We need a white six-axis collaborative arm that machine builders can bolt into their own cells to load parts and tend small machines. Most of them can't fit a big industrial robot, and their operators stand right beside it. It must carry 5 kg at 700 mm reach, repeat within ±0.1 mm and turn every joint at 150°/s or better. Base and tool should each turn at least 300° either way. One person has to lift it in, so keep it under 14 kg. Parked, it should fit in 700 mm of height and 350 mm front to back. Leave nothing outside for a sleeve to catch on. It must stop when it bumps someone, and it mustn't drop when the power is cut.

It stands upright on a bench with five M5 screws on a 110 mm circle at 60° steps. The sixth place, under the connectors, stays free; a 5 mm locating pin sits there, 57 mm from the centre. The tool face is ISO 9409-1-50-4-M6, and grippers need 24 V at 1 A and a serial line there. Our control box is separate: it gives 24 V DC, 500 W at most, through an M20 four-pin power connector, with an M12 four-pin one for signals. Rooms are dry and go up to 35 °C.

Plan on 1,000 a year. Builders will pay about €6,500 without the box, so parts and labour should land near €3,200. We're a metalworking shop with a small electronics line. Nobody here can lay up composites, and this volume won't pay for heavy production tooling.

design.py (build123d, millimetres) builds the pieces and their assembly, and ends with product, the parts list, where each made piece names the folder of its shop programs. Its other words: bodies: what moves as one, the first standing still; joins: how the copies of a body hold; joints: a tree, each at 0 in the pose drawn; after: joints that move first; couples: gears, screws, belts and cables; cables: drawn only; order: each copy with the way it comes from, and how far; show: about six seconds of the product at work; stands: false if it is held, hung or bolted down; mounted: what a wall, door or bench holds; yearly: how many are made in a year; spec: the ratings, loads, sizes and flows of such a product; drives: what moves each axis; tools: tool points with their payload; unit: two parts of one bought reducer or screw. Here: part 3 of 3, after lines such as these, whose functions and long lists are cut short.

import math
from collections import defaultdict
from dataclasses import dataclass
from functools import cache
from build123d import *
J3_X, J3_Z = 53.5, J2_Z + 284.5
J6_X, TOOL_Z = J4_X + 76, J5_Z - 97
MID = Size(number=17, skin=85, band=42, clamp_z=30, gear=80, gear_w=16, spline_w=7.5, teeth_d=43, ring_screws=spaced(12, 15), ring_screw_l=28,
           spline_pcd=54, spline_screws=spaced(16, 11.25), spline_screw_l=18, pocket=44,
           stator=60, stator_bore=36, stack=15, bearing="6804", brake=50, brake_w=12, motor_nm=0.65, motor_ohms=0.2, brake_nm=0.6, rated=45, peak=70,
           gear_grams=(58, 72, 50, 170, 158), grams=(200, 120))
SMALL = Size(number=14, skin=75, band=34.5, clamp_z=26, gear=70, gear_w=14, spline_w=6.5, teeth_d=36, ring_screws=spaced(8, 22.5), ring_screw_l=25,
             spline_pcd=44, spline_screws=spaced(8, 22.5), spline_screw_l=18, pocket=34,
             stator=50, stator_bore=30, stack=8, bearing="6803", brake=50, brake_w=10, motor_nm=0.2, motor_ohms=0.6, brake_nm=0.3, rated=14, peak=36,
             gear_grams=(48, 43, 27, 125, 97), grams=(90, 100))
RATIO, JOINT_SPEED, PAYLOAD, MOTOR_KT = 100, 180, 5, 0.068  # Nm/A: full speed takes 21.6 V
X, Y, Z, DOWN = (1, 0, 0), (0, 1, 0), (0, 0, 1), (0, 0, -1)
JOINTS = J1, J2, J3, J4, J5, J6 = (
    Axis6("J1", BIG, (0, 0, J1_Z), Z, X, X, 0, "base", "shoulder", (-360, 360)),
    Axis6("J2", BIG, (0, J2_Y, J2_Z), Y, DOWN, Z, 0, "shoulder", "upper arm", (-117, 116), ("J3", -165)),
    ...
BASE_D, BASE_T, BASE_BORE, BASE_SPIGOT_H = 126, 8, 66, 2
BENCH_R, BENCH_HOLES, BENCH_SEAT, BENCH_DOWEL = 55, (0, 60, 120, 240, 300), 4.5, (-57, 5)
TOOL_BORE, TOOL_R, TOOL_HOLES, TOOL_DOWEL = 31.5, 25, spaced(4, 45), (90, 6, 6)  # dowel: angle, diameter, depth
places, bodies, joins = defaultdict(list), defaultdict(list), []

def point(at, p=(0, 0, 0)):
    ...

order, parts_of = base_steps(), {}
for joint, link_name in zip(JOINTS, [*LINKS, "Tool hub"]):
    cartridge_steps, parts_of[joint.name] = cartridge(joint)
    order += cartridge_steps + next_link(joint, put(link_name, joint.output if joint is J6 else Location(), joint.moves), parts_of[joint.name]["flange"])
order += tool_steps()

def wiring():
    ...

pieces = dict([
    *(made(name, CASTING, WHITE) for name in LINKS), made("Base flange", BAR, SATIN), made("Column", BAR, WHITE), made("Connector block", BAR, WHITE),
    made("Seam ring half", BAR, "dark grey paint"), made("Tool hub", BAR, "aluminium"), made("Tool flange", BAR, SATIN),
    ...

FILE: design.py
product = {
    "name": "Six-axis collaborative robot arm, 5 kg",
    "yearly": 1000,
    "pieces": pieces,
    "bodies": dict(bodies),
    "joins": joins,
    "joints": [*({"name": j.name, "type": "hinge", "on": j.on, "moves": j.moves, "at": point(j.fixed, (0, 0, j.size.ring_top - 8)), "axis": list(j.way), "range": list(j.range),
                  **({"after": dict([j.unfold])} if j.unfold else {})} for j in JOINTS),
               *({"name": f"{j.name} rotor", "type": "hinge", "on": j.on, "moves": f"{j.name} rotor", "at": list(j.rim), "axis": list(j.way)} for j in JOINTS)],
    # The flexspline stands still and the circular spline is the output, so the motor turns 101 times, the same way
    "couples": [{"follows": f"{j.name} rotor", "drive": j.name, "ratio": RATIO + 1, "between": parts_of[j.name]["between"], "unit": True} for j in JOINTS],
    "drives": [{"joint": j.name, "by": parts_of[j.name]["by"], "rated": j.size.rated, "peak": j.size.peak, "speed": JOINT_SPEED, "brake": True} for j in JOINTS],
    "tools": [{"on": "Tool flange-1", "at": [J6_X, 0, TOOL_Z], "payload_kg": PAYLOAD}],
    "cables": wiring(),
    "order": order,
    "show": [{"move": {"J1": -40, "J2": 25, "J3": -75, "J5": 50}, "seconds": 1.2},
             {"move": {"J2": 45, "J3": -75, "J5": 30, "J6": 90}, "seconds": 0.7},
             {"move": {"J1": 10, "J2": -10, "J3": -125, "J4": 90, "J5": 45}, "seconds": 1.3},
             {"move": {"J1": 60, "J2": 35, "J3": -85, "J4": 0, "J5": 50, "J6": -90}, "seconds": 1.4},
             {"move": {"J1": 0, "J2": 0, "J3": 0, "J4": 0, "J5": 0, "J6": 0}, "seconds": 1.4}],
    "stands": False,
    "mounted": ["Base flange-1"],
    "spec": {"grams": 12200, "volts": 24, "watts": 500, "size": [J6_X + SMALL.skin / 2 + BASE_D / 2, None, J3_Z + MID.skin / 2],
             "mates": [["Base flange-1", f"PCD {2 * BENCH_R}"], ["Tool flange-1", f"PCD {2 * TOOL_R}"], ["Tool flange-1", "M6"]],
             "loads": [{"on": "Tool flange-1", "newtons": round(9.81 * PAYLOAD), "way": list(DOWN), "at": [J6_X, 0, TOOL_Z]}]},
}
